Hello,

We make service robots for showrooms, offices and visitor centres. Our dealers set them up, finish them in the customer's colours and repair them on site. Customers now ask for a guide that people meet face to face, so we need a full-size walking humanoid robot with two arms and two hands. We plan to sell 200 a year.

It should stand between 1.5 and 1.9 m tall, weigh no more than 80 kg, and pass an 800 mm doorway with its arms lowered. It works on dry, level indoor floors and walks beside a visitor at 1 m/s. It has to nod, point the way, show a face, listen and speak, and hold 1 kg in each hand with the arm stretched out. It must notice people coming from any side, and low things in front of its feet.

We want two hours of work on a charge and reckon on a mean draw of 350 W. Our dealers' chargers are 48 V.

It works among the public. It needs an emergency stop to IEC 60204-1, both on the robot and by radio, and stopping it must not throw it over. A dealer's technician has to be able to exchange a worn joint drive on site with hand tools.

This is a premium product. Looks and dependable service come before price, but tooling has to make sense at our numbers.

We have our own machine shop, sheet metal work, 3D printers, a paint line and electronics assembly. Our regular suppliers cover castings, forgings, plastic and rubber moulding, extrusions, gears, springs, heat treatment, plating and circuit boards.

Please send us a design.

The designer's answer:

**What the legs have to carry**

I size the legs at the 80 kg limit, which is 785 N. I choose a thigh of 370 mm, a shin of 400 mm and an ankle 60 mm above the floor. The robot stands with its knees bent 25 degrees, so the knee lies 400 × sin 15.5° = 107 mm ahead of the ankle. On one leg the knee then holds 785 × 0.107 = 84 N m. In a deep squat on two legs, with the shin leaning 52 degrees, each knee holds 392 × 0.315 = 124 N m.

Speed matters as much. At 1 m/s I expect two steps a second. The knee folds 60 degrees and opens again in 0.4 s, which is 300 deg/s on average and about 470 at the peak.

That settles the reducer. A 100:1 strain wave stage on a 2,400 rpm motor gives only 144 deg/s. A two-stage planetary set of 25:1 gives 576. With a 4.3 N m frameless motor it yields 100 N m rated and 270 N m peak, in a drum 142 mm across its fins and 72.5 mm long. Hip pitch and knee both get this drive. Hip roll and yaw get a medium size, with 56 N m rated and 155 peak. On one leg the hip roll sees about 785 × 0.094 = 74 N m, which is fine for a step but not for a long stand. In steady walking its root mean square is about 74 × √0.5 = 52 N m against 56 rated, so the heat must still be worked out.

**The knee's motor sits at the hip**

The obvious place for the knee drive is the knee. A 142 mm drum there would swell a joint that I want about 83 mm wide. Its bought parts alone weigh 2.4 kg and would add 2.4 × 0.37² = 0.33 kg m² to the swinging leg. So I put both drums side by side on the hip axis, 25 mm apart. The gap holds the thigh frame's 7 mm plate, a 7 mm crank and a 10 mm rod.

Crank and knee lever are both 42 mm, and the rod is as long as the thigh, so the knee turns exactly as the crank does. I lean the lever 22.5 degrees forward, which centres the range of −5 to 140 degrees on the rod's best angle. The price is torque at both ends. The controller holds the rod to 10 kN, which leaves 10,000 × 0.042 × sin 17.5° = 126 N m there, against 124 in the deep squat at 80 kg, which is too little to rise with. The controller must keep loaded squats short of that, and the emergency stop ends its squat at 110 degrees, where the rod allows 10,000 × 0.042 × sin 47.5° = 310 N m and the drive can give its full 270. The rod is 10 × 17 mm in quenched and tempered 42CrMo4 and buckles at π² × 210,000 × 1,417 / 370² = 21 kN. It is bowed 14 mm so that it passes the knee pin in a squat. At 10 kN the bow brings it to 10,000 / 170 + 10,000 × 14 / 482 = 350 MPa, against 750 MPa yield.

The ankle follows the same thinking. One drive for each axis would put a medium drum near the foot. Two small 49 N m drives in the calf, each with a 42 mm crank and a rod to the heel, share both axes. Moving together they give 98 N m of pitch; moving against each other they give roll. At 80 kg, that peak briefly holds the robot with its weight 125 mm ahead of the ankle; the rated 34 N m holds it 43 mm ahead.

**Arms with the cable inside**

Each arm has seven axes and each hand six. With six in each leg and two in the neck, that makes 40. The upper arm and forearm turn 170 degrees each way, and a cable outside them would wind up. Here speed is modest, so hollow 100:1 strain wave drives suit: 170 deg/s needs only 2,830 rpm, and a 9 mm bore takes the cable.

I estimate the arm at 5 kg with its centre 0.25 m out. With 1 kg at 0.61 m the shoulder holds 12 + 6 = 18 N m, against 24 rated. The elbow is tighter. About 2 kg at 0.2 m plus 1 kg at 0.37 m is 7.5 N m, against 7.8 rated.

The fingers use self-locking screw servos, so a held object costs no current. Each gives 180 N on a 7 mm lever, or 1.26 N m at the knuckle. Steel lever plates carry that moment from pin to pin, and the nylon round them only covers them.

**Frame, skin and processes**

The trunk is a cage of two 8 mm side plates, decks and a front plate. The battery slides in from the back between the side plates, with 0.5 mm on each side. The computers hang outside the plates, each with a fan on its outer face.

At 200 robots a year I mill the frames and brackets of legs, arms and pelvis from 7075-T6 plate and block, the trunk's side plates from 6061-T6, and turn the drive housings. Castings would need patterns and still want machining at every bearing seat. Thin brackets in the head are laser-cut and bent from 5052.

For the skin I weigh moulding against printing. The large smooth covers of trunk, head, legs and feet are moulded in PC-ABS and painted. They part on their widest line, with 1.2 degrees of draft on most skins and 3 degrees on most shut-off edges. The arm covers are smaller, and several have openings that face sideways, so they are printed in PA12, as are palms and fingers. The hips' brackets, frames and rods stay the same whatever colour the dealer paints the covers.

**Seeing all round**

A lidar on the crown would add height and tip with every nod. I hang it upside down in the neck, inside a frame with four windows. Three cameras in the collar and one depth camera in the head look at visitors. Another in the skirt looks at the floor ahead.

**Stopping in a squat**

Brakes on twelve leg axes would add mass and length to every drum. Instead, either stop channel makes the drives lower the robot into a squat. Two seconds later that channel's own timer opens its own contactor. The two contactors are in series, so one welded contact does not defeat the stop. Afterwards the robot is limp. Two steel posts therefore rise through the collar and take M8 lifting eyes for start-up and service. But a limp knee holds no squat, so the hip pitch, knee and calf drives need spring-applied brakes after all. Room for their length must still be found between the legs and under the calf covers.

**Building and repairing it**

Each drive is built and run in on the bench. Then come pelvis plate, hips, thighs, shins and feet, followed by the trunk cage, neck and head, arms and hands, cables, covers and battery. The chest goes on before the back, because its stays are screwed from behind.

A knee drive comes out after its covers and seven M5 screws. That uncovers the eight M6 screws of the hip pitch output. Their countersunk heads allow about 80% of full preload, so they hold by friction about 8 × 11,000 × 0.15 × 0.024 = 317 N m, against the 270 N m peak. If uneven tightening costs a third of that, two 4 mm dowels carry the missing 60 N m at 100 MPa of shear.

The leg cables hang in loose loops inside the skirt, which straighten as the hip moves.

**Check against the brief**

- Height: met, 1,690 mm within 1,500 to 1,900.
- Mass: 69 kg as drawn. To be confirmed on the scales with the brakes and the reserve battery added, which may take up to 11 kg.
- Doorway: met. The thighs are wider than the gap between the hanging forearms, so the arms stay about 8 degrees out, and the robot is then about 590 mm wide, against 800.
- 1 m/s: to be tested. The knee needs about 470 of its 570 deg/s; the other joints' speeds are still to be worked out.
- 1 kg in each hand: to be tested warm. By estimate it stays within rated torque, but with almost nothing to spare at the elbow. Forearm and hand must be weighed first; if they exceed the estimate, the elbow needs a larger drive.
- Nodding, pointing, face and speech: provided for by the neck, arms, display, microphones and loudspeaker.
- Two hours at 350 W: to be tested. 700 Wh / 350 W = 2.0 h would leave no reserve for an ageing pack, and to allow for a fifth lost it takes 700 / 0.8 = 875 Wh. The pack therefore has 52 cells of 5 Ah and 3.6 V. They hold 936 Wh, which is 936 × 0.8 / 350 = 2.1 h with a fifth lost. In nine rows of six they take 198 × 132 mm of the case's 240 × 170. The brakes draw current as long as they are held open, and the 350 W must cover that too.
- 48 V: met by the pack, with 13 × 3.6 = 46.8 V nominal. It isn't shown for your dealers' chargers, which must end at 13 × 4.2 = 54.6 V: please tell me their end voltage and plug.
- People from any side: missed. Each neck post hides about 32 degrees from the lidar, and the cables to the head cross its rear window, which makes 32 + 58 + 32 = 122 degrees at the rear. Posts and cables turn with the neck, so a glance aside uncovers those sectors, except for 2 × (61 − 45) = 32 degrees straight behind, as the neck turns only 45 degrees each way. A fisheye camera in the back cover must watch the rear, as the collar's cameras watch the front. Its place and its lead have to be worked out so that their views meet at the sides, where the hidden sector swings to 61 + 45 = 106 degrees from straight back when the neck turns.
- Low obstacles: missed right at the toes. The skirt camera looks 28 degrees down, so its axis meets the floor 1.7 m ahead. The toes lie 86 degrees down, and to show them its view would have to be 2 × (86 − 28) = 116 degrees high, about twice what such a camera offers. It must tip down until they show, by an angle worked out from its field of view, and still see far enough ahead to stop from 1 m/s. Its slot must then reach round to the skirt's underside.
- Emergency stop: missed as long as the brakes are lacking. It has two channels, by button and by radio, as a category 1 stop. That the limp robot stays in its squat is to be tested with the brakes, as without them it can't. A sudden loss of power will drop it, so a reserve battery ahead of the contactors, still to be sized, must carry it into the squat.
- Exchange on site: to be tested. The drives come off as units with hand tools, but the hip yaw drive is slow work, because the thigh and the pitch drive hide its output screws and have to come off first.
- Tooling and price: not costed. Moulds for 15 covers, the visor and the sole must be quoted and spread over 200 robots a year.

Two more limits stay open. With the leg straight, the thigh meets the pelvis at about 33 degrees of toe-out, although the drive could turn 75. At the ends of ankle pitch the shoe meets the shin cover before the full roll. The controller has to keep both apart, by a collision model yet to be set up.

The model that follows doesn't have the brakes, the reserve battery, the tipped skirt camera and the camera in the back yet. All four must be in before the robot meets visitors, and tested together with the stop at 110 degrees.

design.py (build123d, millimetres) builds the pieces and their assembly, and ends with product, the parts list, where each made piece names the folder of its shop programs. Its other words: bodies: what moves as one, the first standing still; joins: how the copies of a body hold; joints: a tree, each at 0 in the pose drawn; loops: pins that close a linkage; couples: gears, screws, belts and cables; cables: drawn only; order: each copy with the way it comes from, and how far; show: about six seconds of the product at work; yearly: how many are made in a year; spec: the ratings, loads, sizes and flows of such a product; drives: what moves each axis; tools: tool points with their payload; balances: it walks, flies, swims or balances. Part 1 of 6:

FILE: design.py
"""Full-size humanoid robot with 40 driven axes. Limb pieces are drawn for the left side: x outward, y to the back, z up, origin on the link's joint."""

import math
from collections import defaultdict
from contextlib import contextmanager
from functools import cache, partial
from types import SimpleNamespace as Sizes

from build123d import *


WAYS = {"+x": (0, 90, 0), "-x": (0, -90, 0), "+y": (-90, 0, 0), "-y": (90, 0, 0), "+z": (0, 0, 0), "-z": (180, 0, 0)}


def facing(way, x=0, y=0, z=0):
    """A seat at x, y, z whose own z looks that way."""
    return Location((x, y, z), WAYS[way])


# ---- Skeleton
ANKLE_HEIGHT = 60
SHIN_LENGTH = 400
THIGH_LENGTH = 370
HIP_X, HIP_Y = 94, 8  # where the roll and yaw axes cross
HIP_DROP, HIP_LEAD = 70, 18  # from there down and forward to the pitch axis
LEG_OFFSET = 30  # from the yaw axis out to the leg's middle plane
SHOULDER_X, SHOULDER_Z = 190, 1338
UPPER_ARM_LENGTH = 240
FOREARM_LENGTH = 268
UPPER_ARM_SEAM = 128  # below the shoulder
FOREARM_SEAM = 106  # below the elbow
NECK_Y, NOD_Z = -8, 1490

# ---- Standing pose, in degrees from straight limbs
LEG_SPREAD = 1
HIP_BEND = 9.5
KNEE_BEND = 25
ANKLE_BEND = KNEE_BEND - HIP_BEND
ARM_SPREAD = 16.2
ARM_TWIST = 6
ELBOW_BEND = 5

# ---- Covers
WALL = 2.2
SEAM = 0.6
PARTING = 3  # printed halves meet this far behind the widest line
DRAFT, SKIN_DRAFT = 0.7, 1.2  # degrees on moulded covers, which part on the widest line
SHUT_OFF = 3  # degrees on the flanks of openings where a mould's halves shut on each other
LAND = 0.8  # the least that is left of a wall where it runs out
FRONT, BACK = -1, 1
FAR = 600  # a cut that runs right through

# ---- Screws, class 12.9 (flush and button heads 10.9), set in metal with medium thread locker: thread: pitch, clearance hole, ISO 4762 head, key
METRIC = {2: (0.4, 2.4, 3.8, 1.5), 2.5: (0.45, 2.9, 4.5, 2), 3: (0.5, 3.4, 5.5, 2.5), 4: (0.7, 4.5, 7, 3), 5: (0.8, 5.5, 8.5, 4), 6: (1, 6.6, 10, 5), 8: (1.25, 9, 13, 6)}
LEAD_IN = 0.4
SLIP = 0.04  # off a pilot or a bonded shaft
CLOSE = 0.015  # the least play of a pilot that centres a bearing: turned to IT6 below this size, in an H7 bore
NIP = 0.2  # left between two faces that clamp a bearing ring
PIN_PRESS = 0.02  # off the reamed hole of a dowel that nothing else keeps in
PIN_PLAY = 0.02  # on the reamed hole that slips over a dowel
FRAME_DOWEL = (4, 10)

# ---- Skin of the trunk and head: z, half width, front, back, fullness (back, front)
HEAD_ROWS = ((1472, 44, -119, 30, (2.6, 3), -42), (1480, 53, -123, 40, (2.6, 2.8), -42), (1497, 64, -126, 51, 2.5, -42), (1520, 73, -128, 58, 2.3, -42),
             (1560, 80, -130, 63, 2.3, -42), (1600, 81, -130, 63, 2.3, -42), (1634, 77, -125, 53, 2.3, -42), (1658, 63, -111, 35, 2.2, -42),
             (1676, 41, -89, 10, 2.1, -42), (1685, 20, -66, -17, 2, -42), (1688, 4, -47, -37, 2, -42))
COLLAR_ROWS = ((1380, 79, -106, 76, (2.3, 3.4)), (1390, 79, -105, 76, (2.3, 3.3)), (1406, 79, -100, 75, (2.3, 3)), (1413, 79, -86, 73, (2.2, 2.6)),
               (1422, 76, -72, 68, (2.1, 2.3)), (1429, 62, -64, 58, 2))
CHEST_ROWS = ((1040, 115, -113, 118, 3), (1090, 115, -115, 120, 3), (1150, 117, -117, 122, 3), (1198, 120, -119, 124, 3), (1222, 126, -120, 125, 3),
              (1250, 135, -121, 125, 3), (1290, 137, -121, 125, 3.1), (1340, 136, -116, 120, 3.2), (1372, 135, -109, 110, 3.2), (1396, 132, -95, 97, 3),
              (1411, 108, -80, 84, 2.6), (1424, 70, -56, 60, 2.2))
SKIRT_ROWS = ((899, 36, -68, 40, 2.4, -42), (904, 72, -79, 70, 2.4, -42), (921, 114, -93, 120, (3, 2.4), -42), (950, 146, -105, 146, (3.8, 2.65), -22),
              (985, 154, -111, 148, (3.6, 3), 0), (1014, 144, -114, 146, (3.8, 2.95), 0), (1040, 124, -114, 134, (3.3, 3), 0),
              (1060, 117, -114, 124, (3.2, 3), 0), (1082, 115, -115, 120, 3, 0))

# ---- Skin of the limbs: z, inner, outer, front, back, fullness, widest line
SHOULDER_ROWS = ((-UPPER_ARM_SEAM + SEAM, -45, 45, -45, 45, 2), (-90, -46, 46, -49, 48, 2.1), (-50, -46, 48, -56, 53, 2.4), (-22, -48, 50, -59, 56, 2.6),
                 (0, -50, 51, -60, 57, 2.6), (20, -46, 47, -57, 55, 2.6), (35, -36, 37, -50, 50, 2.5), (45, -22, 23, -37, 42, 2.3), (50, -5, 5, -12, 24, 2))
ELBOW_ROWS = ((-40, -35, 51, -4, 4, 6), (-37, -36, 53, -15, 15, 6), (-28, -37, 54, -28.5, 28.5, 6), (-15, -37, 55, -37, 37, 6), (0, -37, 55, -40, 40, 6),
              (25, -37, 53, -40, 41, 4.5), (48, -37, 50, -42, 43, 3.2), (68, -45, 47, -44, 44, 2.4), (90, -45, 46, -45, 45, 2.1),
              (UPPER_ARM_LENGTH - UPPER_ARM_SEAM - SEAM, -45, 45, -45, 45, 2))
CUFF_ROWS = ((-FOREARM_SEAM + SEAM, -41, 41, -41, 41, 2), (-80, -42, 43, -42, 42, 2.1), (-55, -48, 47, -42, 43, 2.5), (-30, -54, 48, -41, 42, 3.2),
             (0, -57, 48, -40, 40, 4), (20, -56, 48, -34, 34, 4), (33, -52, 48, -21, 21, 4), (39, -46, 48, -5, 5, 4))
FOREARM_ROWS = ((-252, -35, 35, -33, 33, 2.6), (-225, -37, 37, -36, 36, 2.5), (-180, -40, 40, -39, 39, 2.3), (-140, -40, 41, -40, 40, 2.1),
                (-FOREARM_SEAM - SEAM, -41, 41, -41, 41, 2))
PANEL_ROWS = ((-234, -37, 37, -30, 30, 3), (-222, -38, 38, -39, 39, 3), (-180, -40, 40, -42, 42, 3), (-126, -40, 40, -43.5, 43.5, 2.8), (-115, -40, 40, -35, 35, 2.6))
BLOCK_ROWS = ((-101, -15, 14, -39, 39, 6), (-95, -17, 18, -41, 41, 6), (-88, -17, 20, -41, 41, 6))
THUMB_ROWS = ((13, -9, 15, -11, 11, 4), (30, -12, 19, -13, 13, 3), (48, -12, 19, -13, 13, 3), (62, -5, 16, -11.5, 11.5, 3.5), (70, -1, 15, -10, 10, 4))
THUMB_BALL_ROWS = ((-66, 26, 44, -5, 5, 2.2), (-58, 16, 48, -10, 10, 2.4), (-46, 14, 46, -12.5, 12.5, 2.6), (-33, 14, 36, -12, 12, 2.6), (-24, 14, 26, -8, 8, 2.4))
THIGH_ROWS = ((-402, -30, 30, -16, 10, 3), (-394, -35, 36, -36, 24, 3.2), (-373, -41, 42, -57, 35, 3.3), (-345, -46, 47, -70, 40, 3.3), (-310, -50, 52, -74, 45, 3.3),
              (-260, -55, 59, -76, 52, 3.3), (-200, -61, 68, -78, 61, 3.3), (-135, -67, 76, -80, 70, 3.5), (-70, -73, 86, -81, 78, 4.3), (0, -75, 90, -81, 81, 5),
              (30, -75, 90, -75, 75, 5), (52, -75, 87, -62, 62, 5), (68, -75, 80, -43, 43, 5), (77, -75, 68, -23, 23, 4.5), (80, -75, 52, -7, 7, 4))
SHIN_ROWS = ((-365, -38, 38, -37, 25, 3), (-352, -41, 41, -40, 29, 3), (-310, -45, 45, -44, 38, 3), (-240, -49, 49, -51, 52, 3.2), (-170, -51, 51, -51.5, 53, 3.2),
             (-115, -51, 51, -51, 51, 3.2), (-75, -48, 48, -50, 44, 3), (-48, -42, 42, -49, 30, 3, -3), (-32, -35, 35, -48, 12, 3.1, -16),
             (-19, -28, 28, -48, -6, 3.2, -24), (-6, -21, 21, -47, -14, 3.4, -28), (10, -14, 14, -46, -18, 4, -30), (32, -12, 12, -45, -18, 4.5, -31), (65, -12, 12, -44, -18, 5, -31))
# y, half width, floor, top, fullness, widest line
SHOE_ROWS = ((-183, 11, 0, 17, 2.4, 9), (-177, 27, 0, 32, 2.6, 13), (-160, 42, 0, 42, 2.8, 14), (-125, 51, 0, 50, 2.8, 14), (-85, 48, 0, 62, 2.8, 14),
             (-40, 43, 0, 76, 3, 14), (10, 45, 0, 82, 3.4, 14), (45, 42, 0, 78, 3.4, 14), (65, 32, 0, 70, 3, 14), (72, 21, 0, 54, 2.7, 13), (75.5, 11, 0, 20, 2.4, 9))

# ---- Cover screws: thread: pilot, clearance hole, head, length
TAPPING = {2.2: (1.7, 2.5, 4.2, 9.5), 2.9: (2.3, 3.3, 5.5, 9.5)}
WELL_FLOOR = 2.5  # under the head of a cover screw
BOSS_WALL, POST, PILOT_DEPTH, MOUNT_WELL = 1.4, 5.4, 24, 6.6  # posts and screw wells of the moulded covers
RIB = 1.2  # at its tip
PILLAR_GUIDE = Sizes(bore=6.5, land=1.5, length=6)  # six sloped ribs on a well's floor lead the pillar's end to its screw hole
SEAM_TAB = Sizes(depth=5, reach=4, play=0.2, step=8)  # ribs that reach across the seam behind the other half's wall, in pairs from each half
STAY_GUSSET = ((4, 1.5), (19, 50))  # half width and distance from the end of a stay

# ---- Joint drives. The output face lies on z = 0 and the drive below it
ROTOR_BEARING = Sizes(bore=15, outside=24, seat=23.98, width=5, land=17.5, lip=22)  # ISO 15, 6802; seat N7
WAVE_WASHER = Sizes(bore=21.4, outside=23.8, fitted=0.5, drawn=0.7)  # preloads the rear bearing, whose outer ring slides in an H7 seat
# The rotor's code ring has 16 poles, whose field fades before it reaches the output's angle chip, and its rim runs over the middle of its own. The output's ring or disc has two
CODE_RING = Sizes(bore=14, rotor=17.5, outside=21, width=1.5, gap=1.5)  # gap: from the board to each ring or disc, over a chip 1 high at most
CODE_HUB = Sizes(bore=10.5, outside=18, length=9, screw=6.5, dimple=2.4)  # of an arm drive's output ring; screw: height of its set screw, clear above the joint cap
BOARD_THICKNESS = 1.6
# Sockets have two keyed ways side by side, in and out. tails: diameter and x of the motor's leads
HIP_SOCKET = Sizes(name="Hip drive socket", size=(31, 5.6, 8), way=(14, 4.2, 6), pitch=15)
LIMB_SOCKET = Sizes(name="Drive socket", size=(20, 5.2, 5.5), way=(8.5, 3.6, 4), pitch=9.5)
HIP_BOARD = Sizes(name="Hip driver board", d=74, hole=5, circle=67, screws=4, start=0.5, leads=33, lead_way=(11.4, 3.2), tails=((2.6, -2.7), (2.6, 0), (2.6, 2.7), (1.2, 4.8)),
                  plug=HIP_SOCKET, socket=facing("-y", 0, -28, BOARD_THICKNESS + HIP_SOCKET.size[1] / 2))  # three phases of 2.5 mm2 and the thermistor's pair
LIMB_BOARD = Sizes(name="Limb driver board", d=47, hole=12.5, circle=40, screws=2, start=0, leads=20.5, lead_way=(3, 3), tails=((2.6, 0),),
                   plug=LIMB_SOCKET, socket=facing("+z", 0, -18.5, BOARD_THICKNESS))  # three phases of 0.5 mm2 and the thermistor's pair, twisted into one lead
BOND_GAP = 0.05
AIR_GAP = 0.6
SEAL_WIDTH, OUTPUT_LIP, GEAR_FLANGE, CAP_FLANGE, LID_HEIGHT, PILOT_HEIGHT = 3.5, 5, 3.5, 2.5, 9, 2
STEM = Sizes(d=3.5, seat=5, way=4, flat=0.3, socket=1.7, hub=(6, 1.2))  # of bar ground to h6, pressed into the output carrier; it carries the code disc through both suns, rotor and board
CARRIER_FACE = 9  # the steel carrier fills the output bearing up to here
GEAR_PIN_LENGTH, GEAR_PIN_SEAT = 10, 6.5  # the ring gear's dowels, and how deep they are pressed into the housing; they alone hold the peak torque, at 101 MPa of shear at most
GEAR_PIN_PLAY = 0.2  # round the dowels in ring gear and carrier, which their pilots alone centre; retaining compound fills it, so that all dowels bear
CLOCK_PIN_PROUD = 4  # two dowels in each output clock its link
CUP_PILOT, CUP_BOSS = 1.5, 3  # the flexspline's boss before and behind the output ring's rear face
SMALL_HEAD = {4: 5.5, 5: 7}  # cap screws whose heads clear the cable tube
SUN_PIN = (3, 5)  # two cross pins carry the rotor's torque into the sun shaft. Shaft and pins slip in and are bonded, so that the rear bearing's journal keeps its size
PLANET_RATIO, WAVE_RATIO = 25, 100  # two stages of 5 to 1; one strain wave stage


def motor(od, stack, length, gap, bore, rim, torque, rpm, grams):
    return Sizes(od=od, stack=stack, length=length, gap=gap, bore=bore, rim=rim, grams=grams, head=(length - stack) / 2,
                 name=f"frameless torque motor {od} x {stack}, bore {bore}, {torque} N m, {rpm} rpm at 48 V, with thermistor")


def planetary(**sizes):
    s = Sizes(**sizes)
    s.shoulder = OUTPUT_LIP + s.roller[2]
    s.race = (s.roller[0] + s.roller[1]) / 2
    s.between = s.shoulder + s.faces[0] + 3.5
    s.stack = s.between + 4 if s.output_ring > s.motor.bore - 12 else s.shoulder + GEAR_FLANGE + 1 + s.motor.head  # an output stage wider than the rotor lies before it
    s.end = s.stack + s.motor.stack + 2
    s.back = s.end + CAP_FLANGE
    s.thread_depth = s.shoulder + 2 - CARRIER_FACE
    s.gears_end = s.shoulder + sum(s.faces) + 6.5
    s.bearings = (s.gears_end + 1, s.gears_end + 10.5)
    s.board_seat = max(s.bearings[1] + 9, s.stack + s.motor.stack + s.motor.head + 3)
    s.code_seat = s.board_seat - CODE_RING.gap - CODE_RING.width
    s.length = s.board_seat + LID_HEIGHT
    return s


def strain_wave(**sizes):
    s = Sizes(**sizes, board=LIMB_BOARD, shoulder=11, dowel=(3, 10))
    s.od = s.motor.od + 14
    s.mount = (s.od - 7.5, 6, 3)
    s.spline = s.shoulder + s.cup
    s.wall = s.spline + s.teeth
    s.stack = s.wall + 8 + s.motor.head
    s.end = s.stack + s.motor.stack + s.motor.head + 3
    s.bearings = (s.wall + 2, s.end - 2)
    s.board_seat = s.bearings[1] + 9
    s.code_seat = s.board_seat - CODE_RING.gap - CODE_RING.width
    s.back = s.board_seat + 5.5
    return s


# Bolt circles: diameter, count, thread. gear_pins: count and diameter of the ring gear's dowels. rating: rated and peak N m, degrees a second
# output_ring, first_ring: pitch circles of the two stages' rings. Each stage has 20, 30 and 80 teeth, so that four planets mesh evenly spaced
# The first suns are 13.2, 13.8 and 7.7 over their tips, so the front bearing's 15 bore passes them
LARGE = planetary(name="Large", motor=motor(115, 25, 38, 87, 72, 2.8, 4.3, 2400, (921, 367)), od=133, fin_d=142, fins=8, nose=6.5, nose_d=112, mount=(124, 8, 5),
                  roller=(60, 90, 13), output=(48, 8, 6), pilot=32, gear_screws=(100, 12, 4), gear_pins=(4, 4), faces=(12, 6), output_ring=60, first_ring=48,
                  dowel=(4, 20), board=HIP_BOARD, grams=(173, 127, 370, 450, 22), rating=(100, 270, 570))
MEDIUM = planetary(name="Medium", motor=motor(100, 15, 27, 75, 62, 2.5, 2.4, 1900, (509, 177)), od=118, fin_d=120, fins=3, nose=12, nose_d=98, mount=(109, 8, 4),
                   roller=(50, 80, 13), output=(38, 8, 5), pilot=24, gear_screws=(88, 12, 3), gear_pins=(4, 4), faces=(9, 5), output_ring=50, first_ring=50,
                   dowel=(4, 20), board=HIP_BOARD, grams=(157, 113, 270, 290, 16), rating=(56, 155, 455))
SMALL = planetary(name="Small", motor=motor(70, 10, 20, 51, 40, 2, 0.75, 3500, (193, 72)), od=88, fin_d=88, fins=0, nose=26, nose_d=73, mount=(80, 6, 4),
                  roller=(30, 55, 10), output=(23, 6, 4), pilot=12, gear_screws=(60.5, 6, 3), gear_pins=(3, 3), faces=(7, 4), output_ring=44, first_ring=28,
                  dowel=(2.5, 18), board=LIMB_BOARD, grams=(71, 49, 115, 125, 9), rating=(17, 49, 520))
SIZE_17 = strain_wave(name="Size 17", motor=motor(60, 10, 19, 43, 33, 1.8, 0.5, 4000, (140, 54)), cup=21.4, teeth=6.5, pitch_circle=43.2, boss=27.2, boss_circle=19, boss_screw=(5, 12),
                      race=46, output=(34, 8, 4), pilot=20, grams=(175, 120, 75, 30, 45), rating=(24, 54, 170))
SIZE_14 = strain_wave(name="Size 14", motor=motor(50, 8, 16, 35, 26, 1.6, 0.25, 5000, (85, 33)), cup=18.5, teeth=6, pitch_circle=35.6, boss=23, boss_circle=17, boss_screw=(4, 10),
                      race=40, output=(30, 6, 4), pilot=18, grams=(130, 90, 45, 18, 27), rating=(7.8, 28, 170))
GENERATOR_SEAT = 14.05  # in the wave generator's 14 H7 bore: holds 4 N m at least, against 0.8 N m peak
CABLE_TUBE = (9, 11)
HEAD_WELL = 3.5  # in the joint cap, for its own screws

# ---- Hip, in the frame where roll and yaw cross
ROLL_FACE, YAW_FACE = 92, 26  # the outputs of the roll and yaw drives
HIP_PLATE, HIP_BLOCK, SPOT_FACE = 18, 18, 0.5  # on the outputs of the roll and yaw drives
HIP_RING, ROLL_RING, YAW_RING = 9, 11, 12  # of pelvis plate, roll bracket and yaw bracket, round their drives
BLOCK_HALF, BLOCK_COVER = 27, Sizes(at=facing("-y", -16, -27, YAW_FACE - HIP_BLOCK / 2), half=(16, 8.5), thickness=2, screws=[Pos(u, v) for u in (-11, 11) for v in (-4.5, 4.5)])
DRUM_GAP = 25  # between the outputs of the pitch and knee drives
ROLL_DRIVE = facing("-y", y=ROLL_FACE)
YAW_DRIVE = facing("-z", z=YAW_FACE) * Rot(Z=180)
PITCH_DRIVE = facing("+x", LEG_OFFSET - DRUM_GAP / 2, -HIP_LEAD, -HIP_DROP) * Rot(Z=45)
P_CLIP = Sizes(bore=5.8, wall=1.2, width=10, screw=9)  # screw: from the cable's middle
PITCH_CLIP = Plane((LEG_OFFSET - DRUM_GAP / 2 - LARGE.back - YAW_RING, 0, 5), x_dir=(0, 0, 1), z_dir=(-1, 0, 0)).location  # on the yaw bracket; it keeps the pull off the pitch drive's plug

# ---- Thigh
KNEE_DRIVE = facing("-x", DRUM_GAP / 2) * Rot(Z=80)
THIGH_PLATE = 7  # also the crank's thickness
KNEE_CRANK, KNEE_LEVER_ANGLE = 42, 22.5  # the lever leans this far forward of the shin's axis
KNEE_ROD = Sizes(thickness=10, eye=23, pin=12, crank_eye=26, crank_pin=16, half=8.5, bow=14)
KNEE_SLIT = (KNEE_ROD.thickness + 0.5, 13.8)  # in the shin for the rod: width, and floor above the knee
# ISO 3245 drawn cup HK 2512 on an inner ring 20 x 25 x 12.5; seat R6. Static rating 15.2 kN, against 6.4 kN from rod, weight and side moment
KNEE_BEARING = Sizes(bore=20, land=25, outside=32, seat=31.96, width=12, inner_width=12.5)
KNEE_WASHER = Sizes(bore=26, outside=44, thickness=1.5, play=0.05)  # ISO 6525; one on each side of the shin takes the side load
KNEE_FORK = 14  # from the middle plane to each cheek
KNEE_HUB = KNEE_FORK - (KNEE_BEARING.inner_width - KNEE_BEARING.width) / 2  # to each inner ring
THIGH_SIDE = KNEE_FORK + KNEE_BEARING.width
THIGH_BACK = 47
THIGH_BEAM = ((-44, -78, 6), (THIGH_BACK, -78, 6), (THIGH_BACK, -168, 60), (21, -290, 80), (24, -THIGH_LENGTH), (-24, -THIGH_LENGTH), (-44, -235, 200))
THIGH_SCREWS = ((9, -88), (40, -88), (9, -178), (34, -178), (9, -262), (12, -282))
THIGH_DOWELS = ((24, -88), (20, -252))
THIGH_LUG = Sizes(x=25.5, y=(-28, -22), z=-308)  # on the thigh plate; it steadies the front cover above the knee
THIGH_COVER = Sizes(well=9, pillar=70, tabs=(-150, -240, -320), stays=((THIGH_LUG.x, THIGH_LUG.y[0], THIGH_LUG.z),), ties=((52, -52, -108), (46, -50, -192), (-46, -48, -188)), mounts=((-4, THIGH_BACK, -100), (-4, THIGH_BACK, -154)))
THIGH_SCOOP = ((36, 90), (27, 10, 250), (9, -57, 87), (-29, -95.5, 57), (-110, -110), (-110, 90))  # shows the drums
SCOOP_BEVEL = Sizes(width=6, depth=1.3, z=(56, -100))  # along the scoop's front rim; it runs out at both ends
CABLE_ARM = ((-99, 13, 3), (-98, -30, 80), (-93, -70, 30), (-79, -91, 30), (-61, -102, 10), (-50, -124, 6), (-THIGH_SIDE - 4, -124), (-THIGH_SIDE - 4, -140), (-THIGH_SIDE, -140),
             (-THIGH_SIDE, -107), (-42, -107, 6), (-51, -93, 15), (-72, -83, 15), (-84, -70, 20), (-87, -46, 40), (-87, 13, 3))
CABLE_ARM_SCREWS = ((-9, -133), (9, -133))

# ---- Shin and ankle
SHIN_HALF, SHIN_WEB, SHIN_END = 12, 9, 43 - SHIN_LENGTH
KNEE_EYE, CALF_HALF, CALF_RECESS = 32, 47.5, SMALL.od + 0.6  # a rim of the frame's full thickness runs round each calf drive
CALF_FACE = SMALL.nose + SHIN_HALF - SHIN_WEB
CALF_DRIVES = {"upper": (-1, -125), "lower": (1, -225)}  # side of the output, height
ANKLE_CRANK, ANKLE_CRANK_ANGLE, CRANK_PLATE = 42, 11, 6
ROD_END = Sizes(bolt=6, ball=16, neck=8.4, foot=13, width=20, eye=22, race=6, reach=34, thread=8, grip=13)  # tilts 34 degrees each way, for the whole of the ankle's roll
HEEL_HALF, HEEL_BAR, CAP_FLOOR = 28, 17, 4
CROSS, PITCH_PIN, ROLL_PIN, ANKLE_CHEEK = 26, 16, 10, 10
ROLL_PIN_WAIST, ROLL_PIN_HEAD = 9, 22
FORK_SADDLE, SADDLE_PLAY, YOKE_BASE = 8, 0.1, 9
TONGUE_FACET = ((-51, -28), (-42.5, 16, 80), (-42.5, 90))  # y, z: the tongue leans back from a crease below the knee
SHIN_CABLE_WAY, CALF_CABLE_WAY = (31, 10), (-30, -175)  # into the cover; through the frame
SHIN_COVER = Sizes(well=MOUNT_WELL, pillar=30, tabs=(), stays=(), ties=tuple((x, -24, z) for x in (-18.5, 18.5) for z in (-68, -300)), mounts=((0, 34, -175), (0, 17, -325)))
SOLE_FLOOR, SOLE_HEIGHT, SOLE_RIM, FOOT_PLATE = 6, 17, 3.8, 8
FOOT_POCKETS = (-108, -66)  # y; the plate stays solid from there to the yoke, where it bends most
SOLE_PLAN = ((40, 76, 34), (46, 10, 200), (43, -45, 200), (53, -120, 80), (45, -184, 43))  # the right half, from the heel
INSTEP = ((-200, 33), (-125, 47.5, 300), (-70, 64, 40), (-40, 82))  # y, z: a flat between two creases, from the toe to the mouth
INSTEP_LIP = Sizes(half=21, corners=((-99, 56), (-85, 57.7), (-85, 70), (-99, 70)))  # a bevel before the mouth
SHOE_RIM = ((-76, 63), (-55, 59, 30), (-38, 50, 15), (-18, 61.5, 60), (6, 70.5, 12), (26, 50, 10), (54, 50, 10), (66, 62, 6), (90, 62))  # y, z: the mouth's sides end on a land
SHOE_SCREWS = ((28, -145), (-28, -145), (0, 66))
YOKE_SCREWS = [(x, y) for x in (-17, 17) for y in (-18, 18)]
YOKE_DOWELS = ((-17, 0), (17, 0))

# ---- Arm
ARM_PLATE = 6
SPINE_X, SPINE_PLATE = 48, 8  # outer face of the trunk's side plates
SHOULDER_FACE = SPINE_X + SIZE_17.back - SHOULDER_X
SHOULDER_PITCH_DRIVE = facing("+x", SHOULDER_FACE) * Rot(Z=180)
SHOULDER_ROLL_DRIVE = facing("-y", y=-SIZE_17.back / 2) * Rot(Z=90)
TWIST_SEAT, ROLL_SEAT, ELBOW_FACE = 53, 54, -38  # where the drives of upper arm and forearm start; the elbow's output
TWIST_DRIVE = facing("-z", z=-TWIST_SEAT - SIZE_14.back) * Rot(Z=90)
ELBOW_DRIVE = facing("-x", ELBOW_FACE) * Rot(Z=-90)
FOREARM_DRIVE = facing("-z", z=-ROLL_SEAT - SIZE_14.back) * Rot(Z=90)
SHOULDER_TIES, SHOULDER_MOUNTS = ((37.5, -112), (-37.5, -112), (39, -56)), tuple((x, 39, ARM_PLATE / 2 - TWIST_SEAT) for x in (-6, 6))
ELBOW_TIES, ELBOW_MOUNTS = ((-26, 96), (-22, 66)), ((27, 18, 96), (33, 18, 66))
CUFF_TIES, CUFF_MOUNTS = ((37.5, -82), (-37, -82)), tuple((x, 36, ARM_PLATE / 2 - ROLL_SEAT) for x in (-6, 6))
FOREARM_WEB = 3.5  # half thickness
FOREARM_PILOT_DEPTH = ARM_PLATE + 3.5  # the pilot bore runs on past the corners of the cable's window
FOREARM_NECK = Sizes(half=5, x=(-11, 6), start=104, fork=24, blend=5.5)  # above the wrist; 17 x 10 at the least: 70 MPa of shear at the roll drive's peak
FOREARM_TIES, FOREARM_MOUNTS = ((-27, -146), (-23, -232)), ((-6, FOREARM_WEB, -157), (-4, FOREARM_NECK.half, -205))
SHOULDER_LIP = ((-70, -7), (-22, -7), (-22, 35), (-32, 52), (-70, 52))  # its upper seam stands square to the dome
SHOULDER_CABLE_WAY, ELBOW_CABLE_WAY = -45, -40
CAP_SCREWS = ((SHOULDER_CABLE_WAY, 11), (SHOULDER_CABLE_WAY, -11))
ELBOW_SCOOP = ((-60, 100), (-34, 70, 40), (-16, 55, 5), (-17, 44, 12), (-27, 30), (-37, 17, 20), (-42, 2), (-70, 2), (-70, 100))

# ---- Wrist
WRIST_CROSS, WRIST_CHEEK, WRIST_PIN, YOKE_PIN = 13, 4, 6, 4
WRIST_BALL = Sizes(bolt=3, ball=9, neck=4.6, foot=0, width=12, eye=13, race=3.6)
WRIST_LEVER, WRIST_LUG = 21, 10  # out to the balls; half width of the lugs between them
PUSHER = Sizes(span=122, d=18, case=86, rod=6)
WRIST_LOOP = ((-22, 18, -194), (-22, 20, -216), (4, 22, -229), (4, 22, -236))  # the hand's cable lies loose round a boss of the forearm's cover, and gives the wrist its slack
PALM_TOP = -21
PALM_CABLE_WAY, THUMB_LEAD_WAY = (9, 22), (12.6, -26)
PALM_SCREWS = [(x, y) for x in (-6, 6) for y in (-12, 12)]

# ---- Hand: the palm looks to -x, the thumb is in front
PALM_ROWS = ((-101, -15, 15, -40, 40, 6), (-88, -17, 20, -41, 41, 6), (-62, -17, 22, -39, 41, 5), (-38, -16, 23, -36, 39, 4.5), (PALM_TOP, -15, 23, -35, 33, 4))
HEEL_ROWS = ((-72, -19, -8, -2, 20, 2.4, 9), (-60, -27, -6, -8, 27, 2.6, 9), (-44, -32, -6, -9, 28, 2.6, 9), (-31, -28, -6, -8, 26, 2.6, 9), (-23, -18, -8, -3, 20, 2.4, 9))
NYLON_ROOM = 0.4  # to a printed face that must stay clear
CRUSH_RIB = 1.2  # a round rib spans that room to a servo, and yields if the room comes out short
PALM_BACK, PALM_END = 14, -88  # where the pale back and the knuckle block start
KNUCKLE_X, KNUCKLE_Z, FINGER_PITCH = -2, -113, 18.5
FINGER = Sizes(first=40, second=45, half=7.5, width=16, curl=48, tip_curl=46, span=[-48, 42], rating=(0.5, 1.2, 90))
THUMB = Sizes(first=28, second=20, half=9, width=20, curl=28, tip_curl=22, span=[-20, 20], rating=(0.6, 0.9, 60))
LINK_PIN_HOLE, JOINT_PIN_HOLE, SWING_PIN_HOLE = 2.07, 3.07, 4.07  # as sintered; reamed 0.1 over their pins, which are bonded in
FINGER_SLOT, LUG_SIDES, LINK_THICKNESS = 4.2, (-4, 2), 1.5
LEVER_PLATE = Sizes(width=7.4, ear=9, reach=8.6, gusset=10)  # steel, in each cheek of a first phalanx
LINK_ANCHOR, LINK_EYE = (-4.1, 2.9), (5.3, 1.4)  # from the knuckle; from the middle joint
SERVO = Sizes(thick=12, wide=15, long=48, gap=16, lever=7, rod=4, pin=2)
THUMB_AXIS = (-6, -24)
THUMB_KNUCKLE, THUMB_SLOPE = (54, -82), 33  # out from the swing axis and down; lean of the thumb's base
THUMB_HUB = (-48.5, -40)
THUMB_RIBS, THUMB_RIB = (33, 41, 49), (3, 1.2)  # along the thumb's base; width and height
THUMB_SHAFT = Sizes(d=4, flat=0.5, bottom=-56, top=-24, pin=sum(THUMB_HUB) / 2)  # its flat fits the D bore of the servo's hub
SWING_SERVO = Sizes(half=7, long=40, bottom=-38, top=-29, hub=9)
BACK_SCREWS = ((28, -33), (-10, -43))
TENON = Sizes(x=(-12.5, -4), half=24, top=-66, screws=[facing("-x", -15, y, -80) for y in (-FINGER_PITCH, -6, 6, FINGER_PITCH)])  # of the knuckle block, in the palm

# ---- Trunk
DECK_Z, DECK_THICKNESS = 1000, 12
SPINE_BOTTOM, SPINE_TOP, SPINE_FRONT, SPINE_BACK = DECK_Z + DECK_THICKNESS, 1380, -72, 96
TOP_DECK, FRONT_PLATE, KEEL_HALF = 8, 3, 8
PELVIS_BACK = HIP_Y + ROLL_FACE + MEDIUM.nose
DECK_BACK = PELVIS_BACK + 3
SPINE_MIDDLE = SPINE_X - SPINE_PLATE / 2
SPINE_FOOT_SCREWS, SPINE_HEAD_SCREWS = (-58, -10, 38, 84), (-46, -20, 20, 46)  # y
FRONT_SCREWS = (1040, 1160, 1330)  # z
PELVIS_SCREWS, KEEL_TOP_SCREWS, KEEL_BACK_SCREWS = (-84, -62, -26, 26, 62, 84), (-10, 30, 70), (915, 945, 975)
PELVIS_DOWELS, SPINE_DOWELS = (-44, 44), (-34, 61)  # x; y
HOIST = Sizes(x=66, y=8, thread=8, d=20, height=38, ear=15)  # two posts rise through the collar; DIN 580 M8 eyes seat on them for start-up and service
BATTERY = Sizes(half=39.5, front=-62, height=240, screws=(1050, 1215), switch=facing("+y", -18, SPINE_BACK + 12, 1055), inlet=facing("+y", 18, SPINE_BACK + 12, 1055))
COMPUTER = Sizes(thick=42, y=(-60, 60), z=(1125, 1265), screws=[(y, z) for y in (-50, 50) for z in (1119, 1271)])
UNIT = Sizes(thick=34, y=(-50, 50), z=(1052, 1104), screws=[(-56, 1078), (56, 1078)])  # converter on one side, router on the other
FAN = Sizes(side=60, thick=15, holes=50, y=0, z=1216)
POWER_BOARD = Sizes(width=90, height=130, z=1170, holes=[(x, y) for x in (-38, 38) for y in (-60, 60)] + [(0, 0)], stand=6,
                    inlets=[(x, -59) for x in (28, -26, -14, 19)], outlets={name: -47 + 15.5 * k for k, name in enumerate(("converter", "knee", "ankle", "pitch", "hip", "computer", "arm"))},
                    pegs=((-40.3, 30.5), (40.3, 30.5), (-38.3, -51.2), (-38.3, -42.8)),  # of the Micro-Fit and Mini-Fit sockets
                    plugs=Sizes(router=(0, -34), contactors=((0, -12), (0, -23)), can=(0, 23), light=(-28, 58.5), neck=(-15.5, 58.5), stop=(12.4, 58.5), thermal=(21.6, 58.5), lidar=(29.6, 58.5)))
EDGE_PLUG = Sizes(length=15, nose=6, height=2.6, double_height=5)  # the power sockets lie flat at the board's edges: how far a plug and a female XT30's nose stand out, and the plug's middle above the board with one and two rows of poles
CONTACTOR = Sizes(d=44, height=26, holes=54, at=(23.5, 1070))  # two in series, one for each stop channel
SPEAKER_Z, DOCK_Z, CABLE_WINDOW_Z, RESISTOR_Z = 1310, 1028, 1266, 1334
IMU_AT = (0, -42)
CHEST_STAYS, STAY_EAR = ((88, 1278), (65, 1110)), 7  # x, z: screwed from behind to ears of the front plate, before the back cover goes on
LEG_CLAMP = Sizes(z=1048, half=6, height=9, screws=(56.5, 85.5), cables={"knee": 64, "ankle": 71, "pitch": 78}, squeeze=0.4)  # on an arm of the front plate; the hip's loops hang from it
CHEST_COVER = Sizes(well=13, pillar=120, tabs=(1092, 1134, 1174, 1260), stays=[(x * side, SPINE_FRONT - FRONT_PLATE, z) for x, z in CHEST_STAYS for side in (-1, 1)],
                    ties=[(x * side, y, z) for x, y, z in ((98, -58, 1100), (110, -68, 1280), (96, -58, 1385)) for side in (-1, 1)],
                    mounts=[(SPINE_MIDDLE * side, SPINE_BACK, z) for z in (1285, 1340) for side in (-1, 1)])
SKIRT_COVER = Sizes(well=12, pillar=120, tabs=(), stays=[(x, SPINE_FRONT - FRONT_PLATE, 1043) for x in (-34, 34)],
                    ties=[(x * side, y, z) for x, y, z in ((104, -58, 1030), (121, -56, 1011)) for side in (-1, 1)],
                    mounts=[(73 * side, DECK_BACK, DECK_Z + DECK_THICKNESS / 2) for side in (-1, 1)])
CHEST_AT, SKIRT_AT, HEAD_AT = Pos(Z=1270), Pos(Z=1020), Pos(Z=1580)  # origins of the moulded covers
SHOULDER_FLAT = 128.5
COLLAR_NOTCH = ((88, 1450), (58.5, 1381, 10))  # shows the collar's cameras, right half
NECKLINE = (2.4, 3.8)  # fullness of the opening for the collar: back, front
WAIST = ((160, 1102), (112, 1074.5, 60), (55, 1045, 120))  # the seam of chest and skirt, right half
DOOR = Sizes(half=54, bottom=SPINE_BOTTOM - 3, top=1262)
LIGHT_TOP = ((108, 1294), (64, 1292, 25), (36, 1309, 25))
LIGHT_BOTTOM = ((34, 1297, 25), (64, 1283, 25), (108, 1289))
CREASE_DROP, CREASE_WIDTH, RELIEF = 13, 5, 0.7  # the crease that follows the light strip; depth of creases and facets
BREAST_HOLLOW = Sizes(at=Pos(0, -113.5, 1344) * Rot(X=-10), radius=900)  # a shallow dish between collar and light strip
VENT_Y, VENT_Z, VENT_RAKE, VENT_PITCH, VENTS = -22, 1191, 3.2, 8.6, 7
MICROPHONES, MICROPHONE_Z = (-52, -17, 17, 52), 1031
DOWN_CAMERA = Pos(0, -86.5, 927) * Rot(X=118)
CAMERA_FACET = ((41, 941, 4), (68, 961), (70, 959), (46, 939, 2), (60, 915, 3))  # a shallow facet round the camera's slot, with a crease that rises from its corner, right half
COLLAR_FACETS = [Pos(x, y, 1407) * Rot(Z=turn) * Rot(X=slope) for x, y, turn, slope in ((0, -97, 0, 27), (55, -82, 42, 27), (-55, -82, -42, 27))]  # they meet the cameras' band in a crease
COLLAR_CAMERAS = [Pos(x, y, 1396) * Rot(Z=turn) * facing("-y") for x, y, turn in ((0, -103, 0), (51, -94, 31), (-51, -94, -31))]
COLLAR_SCREWS = [(x, NECK_Y + y) for x in (-32, 32) for y in (-30, 30)]
TURN_CABLE_WAY = (-60, -38)
STOP_BUTTON = facing("+y", 0, 120, 1312)

# ---- Neck and head, about the neck's axis
TURN_SERVO = Sizes(d=52, height=28, circle=44, horn=30, horn_circle=22, bore=12)
NECK_BOTTOM, NECK_TOP, WINDOW = SPINE_TOP + TOP_DECK + TURN_SERVO.height + 3, 1484, (1443, 1478)
LIDAR = Sizes(side=65, body=39, dome=21, screws=[(x, y) for x in (-24, 24) for y in (-15, 15)])
BRIDGE = Sizes(inside=33.5, outside=41, half=20, top=NECK_TOP + LIDAR.body + 6, screws=[(x, y) for x in (-37.2, 37.2) for y in (-8, 8)])
NOD_SERVO = Sizes(x=(-4, 30), y=(-35, 11.5), height=28.5, screws=[(x, y) for x in (1, 17) for y in (-16, 8)])
NOD_CRANK, NOD_CRANK_ANGLE, NOD_PIN = 34, 18, 3
NOD_EYE = (-polar(NOD_CRANK, NOD_CRANK_ANGLE)[0], NOD_Z + polar(NOD_CRANK, NOD_CRANK_ANGLE)[1])
HEAD_YOKE = Sizes(inside=41.3, outside=45.3, top=1576, radius=4, gap=5)
HEAD_SCREWS, CARRIER_SCREWS = ((30, -9), (30, 9)), ((-12, -9), (12, -9), (-12, 9), (12, 9))
VISOR_EDGE = ((-150, 1487), (-116, 1487, 3), (-107, 1530, 100), (-103, 1600, 100), (-92, 1638, 30), (-40, 1651, 150), (90, 1636), (90, 1720), (-150, 1720))
VISOR_AT = Pos(0, -80, 1630) * Rot(X=27)  # its mould opens up and forward
CARRIER = Sizes(thickness=2, front=-82, back=16, half=22, top=1636, tail=(10, 54))
STAY_SCREWS = ((-5, 46), (5, 46))  # reached from below, through the nape

# ---- Cables, by diameter
MAIN_CABLE, HIP_CABLE, ANKLE_CABLE, ARM_CABLE, SIGNAL_CABLE = 5.5, 6, 4.5, 3.2, 2.5  # one core of 10 mm2; sleeved ETFE pairs of 2.5, 1.5, 0.75 and 0.14 mm2
LEG_CABLES = {"knee": HIP_CABLE, "ankle": ANKLE_CABLE, "pitch": HIP_CABLE}
# Service loops: each leg cable lies loose in the skirt as an S, which straightens as the hip moves. Free length below the clamp, and what roll, yaw and pitch
# together take of it round the drives: knee 440 and 380, ankle 430 and 370 (to the cable arm), hip pitch 370 and 300 (to its clip)
HIP_LOOPS = {"knee": ((14, -83, 1019), (13, -80, 974), (106, -62, 1001), (118, -72, 944), (65, -65, 967)),
             "ankle": ((15, -87, 1007), (14, -87, 970), (104, -70, 1000), (104, -66, 957), (70, -72, 976)),
             "pitch": ((19, -99, 1004), (25, -94, 967), (116, -76, 998), (110, -74, 952), (66, -73, 954))}


# ======== Features that many pieces share
UP = (Align.CENTER, Align.CENTER, Align.MIN)
DOWN = (Align.CENTER, Align.CENTER, Align.MAX)
CUT = Mode.SUBTRACT
UPRIGHT = Plane((0, 0, 0), x_dir=(0, 0, 1), z_dir=(0, 1, 0))  # rows: z, x from, x to, y from, y to
LENGTHWISE = Plane((0, 0, 0), x_dir=(0, 1, 0), z_dir=(0, 0, 1))  # rows: y, x from, x to, z from, z to


def polar(radius, angle):
    return radius * math.cos(math.radians(angle)), radius * math.sin(math.radians(angle))


def lean(depth):
    """How far a shut-off face leans over that depth."""
    return depth * math.tan(math.radians(SHUT_OFF))


def bolt_circle(seat, diameter, count, start=0.0):
    return [seat * Pos(*polar(diameter / 2, (k + start) * 360 / count)) for k in range(count)]


def across(axis, at):
    """The sketch plane square to an axis: (y, z) for x, (x, z) for y, (x, y) for z."""
    return {"x": Plane.YZ.offset(at), "y": Plane.XZ.offset(-at), "z": Plane.XY.offset(at)}[axis]


def outline(*corners):
    """A closed sketch through corners (u, v) or (u, v, radius)."""
    points = [c[:2] for c in corners]
    clockwise = sum((b[0] - a[0]) * (b[1] + a[1]) for a, b in zip(points, points[1:] + points[:1])) > 0
    with BuildSketch(mode=Mode.PRIVATE) as sketch:
        Polygon(*(points[::-1] if clockwise else points), align=None)
        for u, v, radius in (c for c in corners if len(c) == 3):
            fillet(sketch.vertices().sort_by_distance((u, v, 0))[0], radius)
    return sketch.sketch


def both_sides(*corners):
    """The same for a shape that is symmetric about u = 0, from its right half."""
    return outline(*corners, *((-c[0], *c[1:]) for c in reversed(corners) if c[0]))


def disc(diameter, u=0, v=0):
    with BuildSketch(mode=Mode.PRIVATE) as sketch:
        with Locations((u, v)):
            Circle(diameter / 2)
    return sketch.sketch


def pad(u0, u1, v0, v1, radius=0):
    return outline(*((u, v, radius) if radius else (u, v) for u, v in ((u0, v0), (u1, v0), (u1, v1), (u0, v1))))


def lever(a, a_diameter, b, b_diameter):
    """Two eyes and the tangents between them."""
    way = math.degrees(math.atan2(b[1] - a[1], b[0] - a[0]))
    spread = math.degrees(math.acos((a_diameter - b_diameter) / 2 / math.dist(a, b)))
    on_a, on_b = ([Vector(*c) + Vector(*polar(d / 2, way + t)) for t in (-spread, back, spread)] for c, d, back in ((a, a_diameter, 180), (b, b_diameter, 0)))
    with BuildSketch(mode=Mode.PRIVATE) as sketch:
        with BuildLine():
            ThreePointArc(*on_a)
            Line(on_a[2], on_b[2])
            ThreePointArc(*on_b)
            Line(on_b[0], on_a[0])
        make_face()
    return sketch.sketch


def slab(sketch, axis, start, end, mode=Mode.ADD):
    """Extrudes a sketch along an axis from start to end."""
    return extrude(across(axis, start) * sketch, amount=end - start, dir=[float(axis == a) for a in "xyz"], mode=mode)


def flared(sketch, axis, start, end, mode=CUT, angle=DRAFT):
    """The same, growing by the draft as it goes."""
    way = Vector(*(math.copysign(axis == a, end - start) for a in "xyz"))
    with BuildPart(mode=Mode.PRIVATE) as prism:
        slab(sketch, axis, min(start, end), max(start, end))
        draft([face for face in prism.faces() if abs(face.normal_at().dot(way)) < 0.5], Plane(across(axis, start).origin, z_dir=way), -angle)
    add(prism.part, mode=mode)


def turned(*corners, mode=Mode.ADD):
    """Revolves corners (diameter, z) about z; (diameter, z, c) is chamfered by c."""
    points = []
    for before, (d, z, *broken), after in zip(corners[-1:] + corners[:-1], corners, corners[1:] + corners[:1]):
        here = Vector(d / 2, z)
        points += [here + (Vector(o[0] / 2, o[1]) - here).normalized() * broken[0] for o in (before, after)] if broken else [here]
    return revolve(Plane.XZ * outline(*((p.X, p.Y) for p in points)), Axis.Z, mode=mode)


def ring(bore, outside, z0, z1, mode=Mode.ADD):
    return turned((bore, z0), (outside, z0), (outside, z1), (bore, z1), mode=mode)


def drilled(seats, diameter, depth):
    with Locations(*seats):
        Cylinder(diameter / 2, depth, align=DOWN, mode=CUT)


def bored(seats, diameter, depth):
    """A seat with its lead-in."""
    drilled(seats, diameter, depth)
    with Locations(*seats):
        Cone(diameter / 2 - LEAD_IN, diameter / 2 + LEAD_IN, 2 * LEAD_IN, align=DOWN, mode=CUT)


def tapped(seats, thread, depth, blind=True):
    drilled(seats, thread, depth)
    if blind:
        drilled(seats, thread - METRIC[thread][0], depth + 2.5 * METRIC[thread][0])


def cleared(seats, thread, depth, sunk=0):
    """Clearance holes, counterbored by sunk."""
    drilled(seats, METRIC[thread][1], depth)
    if sunk:
        drilled(seats, METRIC[thread][2] + 1, sunk)


def countersunk(seats, thread, depth):
    """For ISO 10642 heads, 2.24 d across."""
    with Locations(*seats):
        Cone(0, 1.12 * thread, 1.12 * thread, align=DOWN, mode=CUT)
    cleared(seats, thread, depth)


def doweled(seats, tight=False, depth=FRAME_DOWEL[1] / 2 + 1):
    """Reamed holes for the dowels between two frame pieces: tight in the piece that keeps them."""
    drilled(seats, FRAME_DOWEL[0] + (-PIN_PRESS if tight else PIN_PLAY), depth)


def other_hand(piece):
    with BuildPart() as mirrored:
        mirror(piece, Plane.YZ)
    return mirrored.part


# ======== Sculpted bodies
def section(x, y0, y1, z0, z1, above, below, mid, draft=0):
    """The outline across X at x, widest at mid. above, below: 2 is an ellipse, 3 full, 6 nearly square."""
    edges = []
    for power, high in ((above, z1 - mid), (below, z0 - mid)):
        points, taper = [], abs(high) * math.tan(math.radians(draft))
        for k in range(13):
            c, s = (round(v, 12) for v in polar(1, k * 15))
            reach = (abs(c) ** power + s**power) ** (-1 / power)
            points.append(Vector(x, (y0 + y1) / 2 + ((y1 - y0) / 2 - taper * reach * s) * reach * c, mid + high * reach * s))
        edges.append(Edge.make_spline(points, [Vector(0, -taper, way * high) * (math.pi / 12) for way in (1, -1)], parameters=list(range(13)), scale=False))
    return Wire(edges)


def even(rows, count=22):
    """Rows at even steps, on curves that pass through the given ones and never overshoot them."""
    steps = [math.hypot(b[0] - a[0], 2 * max(abs(v - u) for u, v in zip(a[1:5], b[1:5]))) for a, b in zip(rows, rows[1:])]
    rates = [[(v - u) / h for u, v in zip(a, b)] for a, b, h in zip(rows, rows[1:], steps)]
    slopes = [rates[0], *([2 * p * q / (p + q) if p * q > 0 else 0 for p, q in zip(a, b)] for a, b in zip(rates, rates[1:])), rates[-1]]
    out = []
    for i in range(count):
        s, k = i * sum(steps) / (count - 1), 0
        while k < len(steps) - 1 and s > steps[k]:
            s, k = s - steps[k], k + 1
        t, h = s / steps[k], steps[k]
        out.append([(1 + 2 * t) * (1 - t) ** 2 * a + t * (1 - t) ** 2 * h * p + t * t * (3 - 2 * t) * b + t * t * (t - 1) * h * q
                    for a, b, p, q in zip(rows[k], rows[k + 1], slopes[k], slopes[k + 1])])
    return out

@cache
def skin(rows, wall=0.0, shut="", at=UPRIGHT, draft=0):
    """A smooth solid through rows (along, from, to, from, to, fullness, widest line).
    With wall: the room inside it, which runs out past each end that shut doesn't name ("start", "end")."""
    rows = even([(*r[:5], *(r[5] if isinstance(r[5], tuple) else (r[5], r[5])), r[6] if len(r) > 6 else 0) for r in rows])
    if wall:
        inner = []
        for before, row, after in zip(rows[:1] + rows[:-1], rows, rows[1:] + rows[-1:]):
            flares = [(after[i] - before[i]) / (after[0] - before[0]) * (-1) ** i for i in range(1, 5)]
            shift = wall * math.sin(math.atan(max(flares, key=abs))) * min(max(map(abs, flares)), 1) ** 2
            inner.append([row[0] + shift, *(row[i] - (-1) ** i * (wall * math.hypot(1, f) - shift * f) for i, f in enumerate(flares, 1)), *row[5:]])
        inner[0][0] = rows[0][0] + (wall if "start" in shut else -0.5)
        inner[-1][0] = rows[-1][0] - (wall if "end" in shut else -0.5)
        rows = inner
    return Solid.make_loft([at * section(*row, draft) for row in rows])


def drafted_skin(rows, wall=0.0, shut="", at=UPRIGHT):
    return skin(rows, wall, shut, at, SKIN_DRAFT)


def centred(*rows):
    """Rows of a symmetric body from (along, half width, ...)."""
    return tuple((r[0], -r[1], *r[1:]) for r in rows)


# ======== Standard parts
def hexagon(across_flats):
    return outline(*(polar(across_flats / math.sqrt(3), 60 * k) for k in range(6)))


def make_cap_screw(thread, length, small_head=False):
    head, key = SMALL_HEAD[thread] if small_head else METRIC[thread][2], METRIC[thread][3]
    with BuildPart() as screw:
        turned((0, -length), (thread, -length), (thread, 0), (head, 0), (head, thread, 0.1 * thread), (0, thread))
        slab(hexagon(key), "z", 0.45 * thread, thread, CUT)
    return screw.part


def make_flush_screw(thread, length):
    with BuildPart() as screw:
        turned((0, -length), (thread, -length), (thread, -0.62 * thread), (2.24 * thread, 0), (0, 0))
        slab(hexagon({3: 2, 4: 2.5, 5: 3, 6: 4, 8: 5}[thread]), "z", -0.4 * thread, 0, CUT)
    return screw.part


def make_button_screw(thread, length):
    with BuildPart() as screw:
        turned(*((d * thread, z * thread) for d, z in ((0, -length / thread), (1, -length / thread), (1, 0), (1.75, 0), (1.75, 0.1), (1.5, 0.35), (0.9, 0.55), (0, 0.55))))
        slab(hexagon(2 * thread / 3), "z", 0.2 * thread, thread, CUT)
    return screw.part


def make_set_screw(thread, length):
    with BuildPart() as screw:
        turned((0, -length), (thread, -length, thread / 6), (thread, 0), (0, 0))
        slab(hexagon(thread / 2), "z", -0.6 * thread, 0, CUT)
    return screw.part


def make_tapping_screw(thread, length):
    head = TAPPING[thread][2]
    with BuildPart() as screw:
        turned((0, -length), (0.5, -length), (thread, 0.8 * thread - length), (thread, 0), (head, 0), (head, 0.8 * thread, 0.3 * thread), (0, 0.8 * thread))
        for u, v in ((0.5 * thread, 0.3), (0.3, 0.5 * thread)):
            slab(pad(-u, u, -v, v), "z", 0.35 * thread, thread, CUT)
    return screw.part


def make_dowel_pin(diameter, length):
    with BuildPart() as pin:
        turned((0, 0), (diameter, 0, 0.1 * diameter), (diameter, length, 0.1 * diameter), (0, length))
    return pin.part


def make_ring(bore, outside, width):
    """A seal, spacer, washer, code ring or bearing ring."""
    with BuildPart() as plain:
        ring(bore, outside, 0, width)
    return plain.part


def make_rotor_bearing_ring(outer):
    b = ROTOR_BEARING
    seat, land, track = (b.outside, 18, 20.6) if outer else (b.bore, 17.9, 20.5)
    with BuildPart() as race:
        turned((seat, 0), (land, 0), (land, 1.2), (track, b.width / 2), (land, b.width - 1.2), (land, b.width), (seat, b.width))
    return race.part


def make_wrapped_bush(pin, length):
    with BuildPart() as bush:
        turned((pin + SLIP, 0, LEAD_IN), (pin + 2, 0, LEAD_IN), (pin + 2, length, LEAD_IN), (pin + SLIP, length, LEAD_IN))
    return bush.part


def make_flanged_bush(bore, length):
    with BuildPart() as bush:
        turned((bore, 0, LEAD_IN), (bore + 8, 0), (bore + 8, 1), (bore + 2, 1), (bore + 2, length, LEAD_IN), (bore, length, LEAD_IN))
    return bush.part


def make_hexagon_nut(thread, across_flats, height):
    with BuildPart() as nut:
        slab(hexagon(across_flats), "z", 0, height)
        Hole(thread / 2)
    return nut.part


def make_cable_clip():
    c, middle = P_CLIP, P_CLIP.bore / 2 + P_CLIP.wall
    with BuildPart() as clip:
        slab(disc(2 * middle, c.screw, middle) + pad(-c.width / 2, c.screw, 0, 2 * c.wall) - disc(c.bore, c.screw, middle), "y", -c.width / 2, c.width / 2)
        cleared([Pos(Z=2 * c.wall)], 3, 2 * c.wall)
    return clip.part


def make_joint_ball(e):
    """The necked ball of a wide-angle rod end; its bolt runs along y."""
    with BuildPart() as ball:
        Sphere(e.ball / 2, rotation=WAYS["+y"])
        slab(disc(e.neck), "y", -e.width / 2, e.width / 2)
        for start in (-e.width / 2, e.width / 2 - 1.8) if e.foot else ():  # wide feet keep the rod's bending off the bolt
            slab(disc(e.foot), "y", start, start + 1.8)
        slab(disc(e.bolt), "y", -FAR, FAR, CUT)
    return ball.part


def rod_eye(e):
    slab(disc(e.eye), "y", -e.race / 2, e.race / 2)
    Sphere(e.ball / 2 + 0.03, rotation=WAYS["+y"], mode=CUT)


# ======== Covers: the back half is screwed to the frame through wells, and the front half to the back half, from behind; in moulded covers pillars span the room between
def hollow(outer, inner, ties=(), mounts=(), thread=2.9):
    pilot, hole, head, length = TAPPING[thread]
    with BuildPart(mode=Mode.PRIVATE) as room:
        add(inner)
        for x, z in ties:
            slab(disc(head + 3.8, x, z), "y", -FAR, FAR, CUT)
        for x, y, z in mounts:
            slab(disc(10, x, z), "y", y, FAR, CUT)
    with BuildPart(mode=Mode.PRIVATE) as shell:
        add(outer)
        add(room.part, mode=CUT)
        if ties:
            drilled([facing("-y", x, PARTING + WELL_FLOOR, z) for x, z in ties], head + 0.8, FAR)
            drilled(tie_seats(ties), hole, WELL_FLOOR + 0.3)
            drilled(tie_seats(ties), pilot, length + 1.5)
        if mounts:
            drilled([facing("-y", x, y + WELL_FLOOR, z) for x, y, z in mounts], MOUNT_WELL, FAR)
            cleared(mount_seats(mounts, WELL_FLOOR), 3, WELL_FLOOR)
    return shell.part


def open_wells(outer, ties, thread):
    """Where a screw's well leaves the skin at a slant, its outer side ends on a land."""
    radius = (TAPPING[thread][2] + 0.8) / 2
    for x, z in ties:
        out = math.copysign(1, x)
        floor = max(point.Y for point, _ in outer.find_intersection_points(Axis((x + out * (radius + LAND), 0, z), (0, 1, 0))))
        slab(pad(x, x + 3 * out * radius, z - radius + 0.2, z + radius - 0.2), "y", round(floor, 1), FAR, CUT)


def tie_seats(ties):
    return [facing("+y", x, PARTING + WELL_FLOOR, z) for x, z in ties]


def mount_seats(mounts, lift=0):
    return [facing("+y", x, y + lift, z) for x, y, z in mounts]


def front_half(shell, lip=None):
    """lip: an outline within which the front half runs on to the back."""
    behind = pad(-FAR, FAR, -FAR, 3 * FAR)
    with BuildPart() as half:
        add(shell)
        slab(behind - lip if lip else behind, "y", PARTING, FAR, CUT)
    return half.part


def back_half(shell, lip=None):
    with BuildPart() as half:
        add(shell)
        slab(pad(-FAR, FAR, -FAR, 3 * FAR), "y", -FAR, PARTING, CUT)
        if lip:
            slab(lip, "y", 0, FAR, CUT)
    return half.part


# ======== A moulded cover is its body, which the cavity forms, less its core
def moulded(body, core):
    with BuildPart() as cover:
        add(body)
        add(core, mode=CUT)
    return cover.part


def about(origin, *solids):
    return [origin.inverse() * solid for solid in solids]


def cut_cones(seats, diameter):
    """The draft grows with the depth."""
    with BuildPart(mode=Mode.PRIVATE) as pin:
        turned((0, 0), *((diameter + 2 * depth * math.tan(math.radians(DRAFT + depth / 500)), depth) for depth in (0, 70, 120, 160, 220)), (0, 220))
    with Locations(*seats):
        add(pin.part, mode=CUT)


def cut_posts(seats):
    """In a core: posts with their pilot holes."""
    with BuildPart(mode=Mode.PRIVATE) as posts:
        with Locations(*seats):
            Cone(POST / 2, POST / 2 + 70 * math.tan(math.radians(DRAFT)), 70, align=UP)
            Cylinder(TAPPING[2.9][0] / 2, PILOT_DEPTH, align=UP, mode=CUT)
    add(posts.part, mode=CUT)


def pillar_seats(c, lift=0):
    return mount_seats(c.ties, c.pillar + lift)
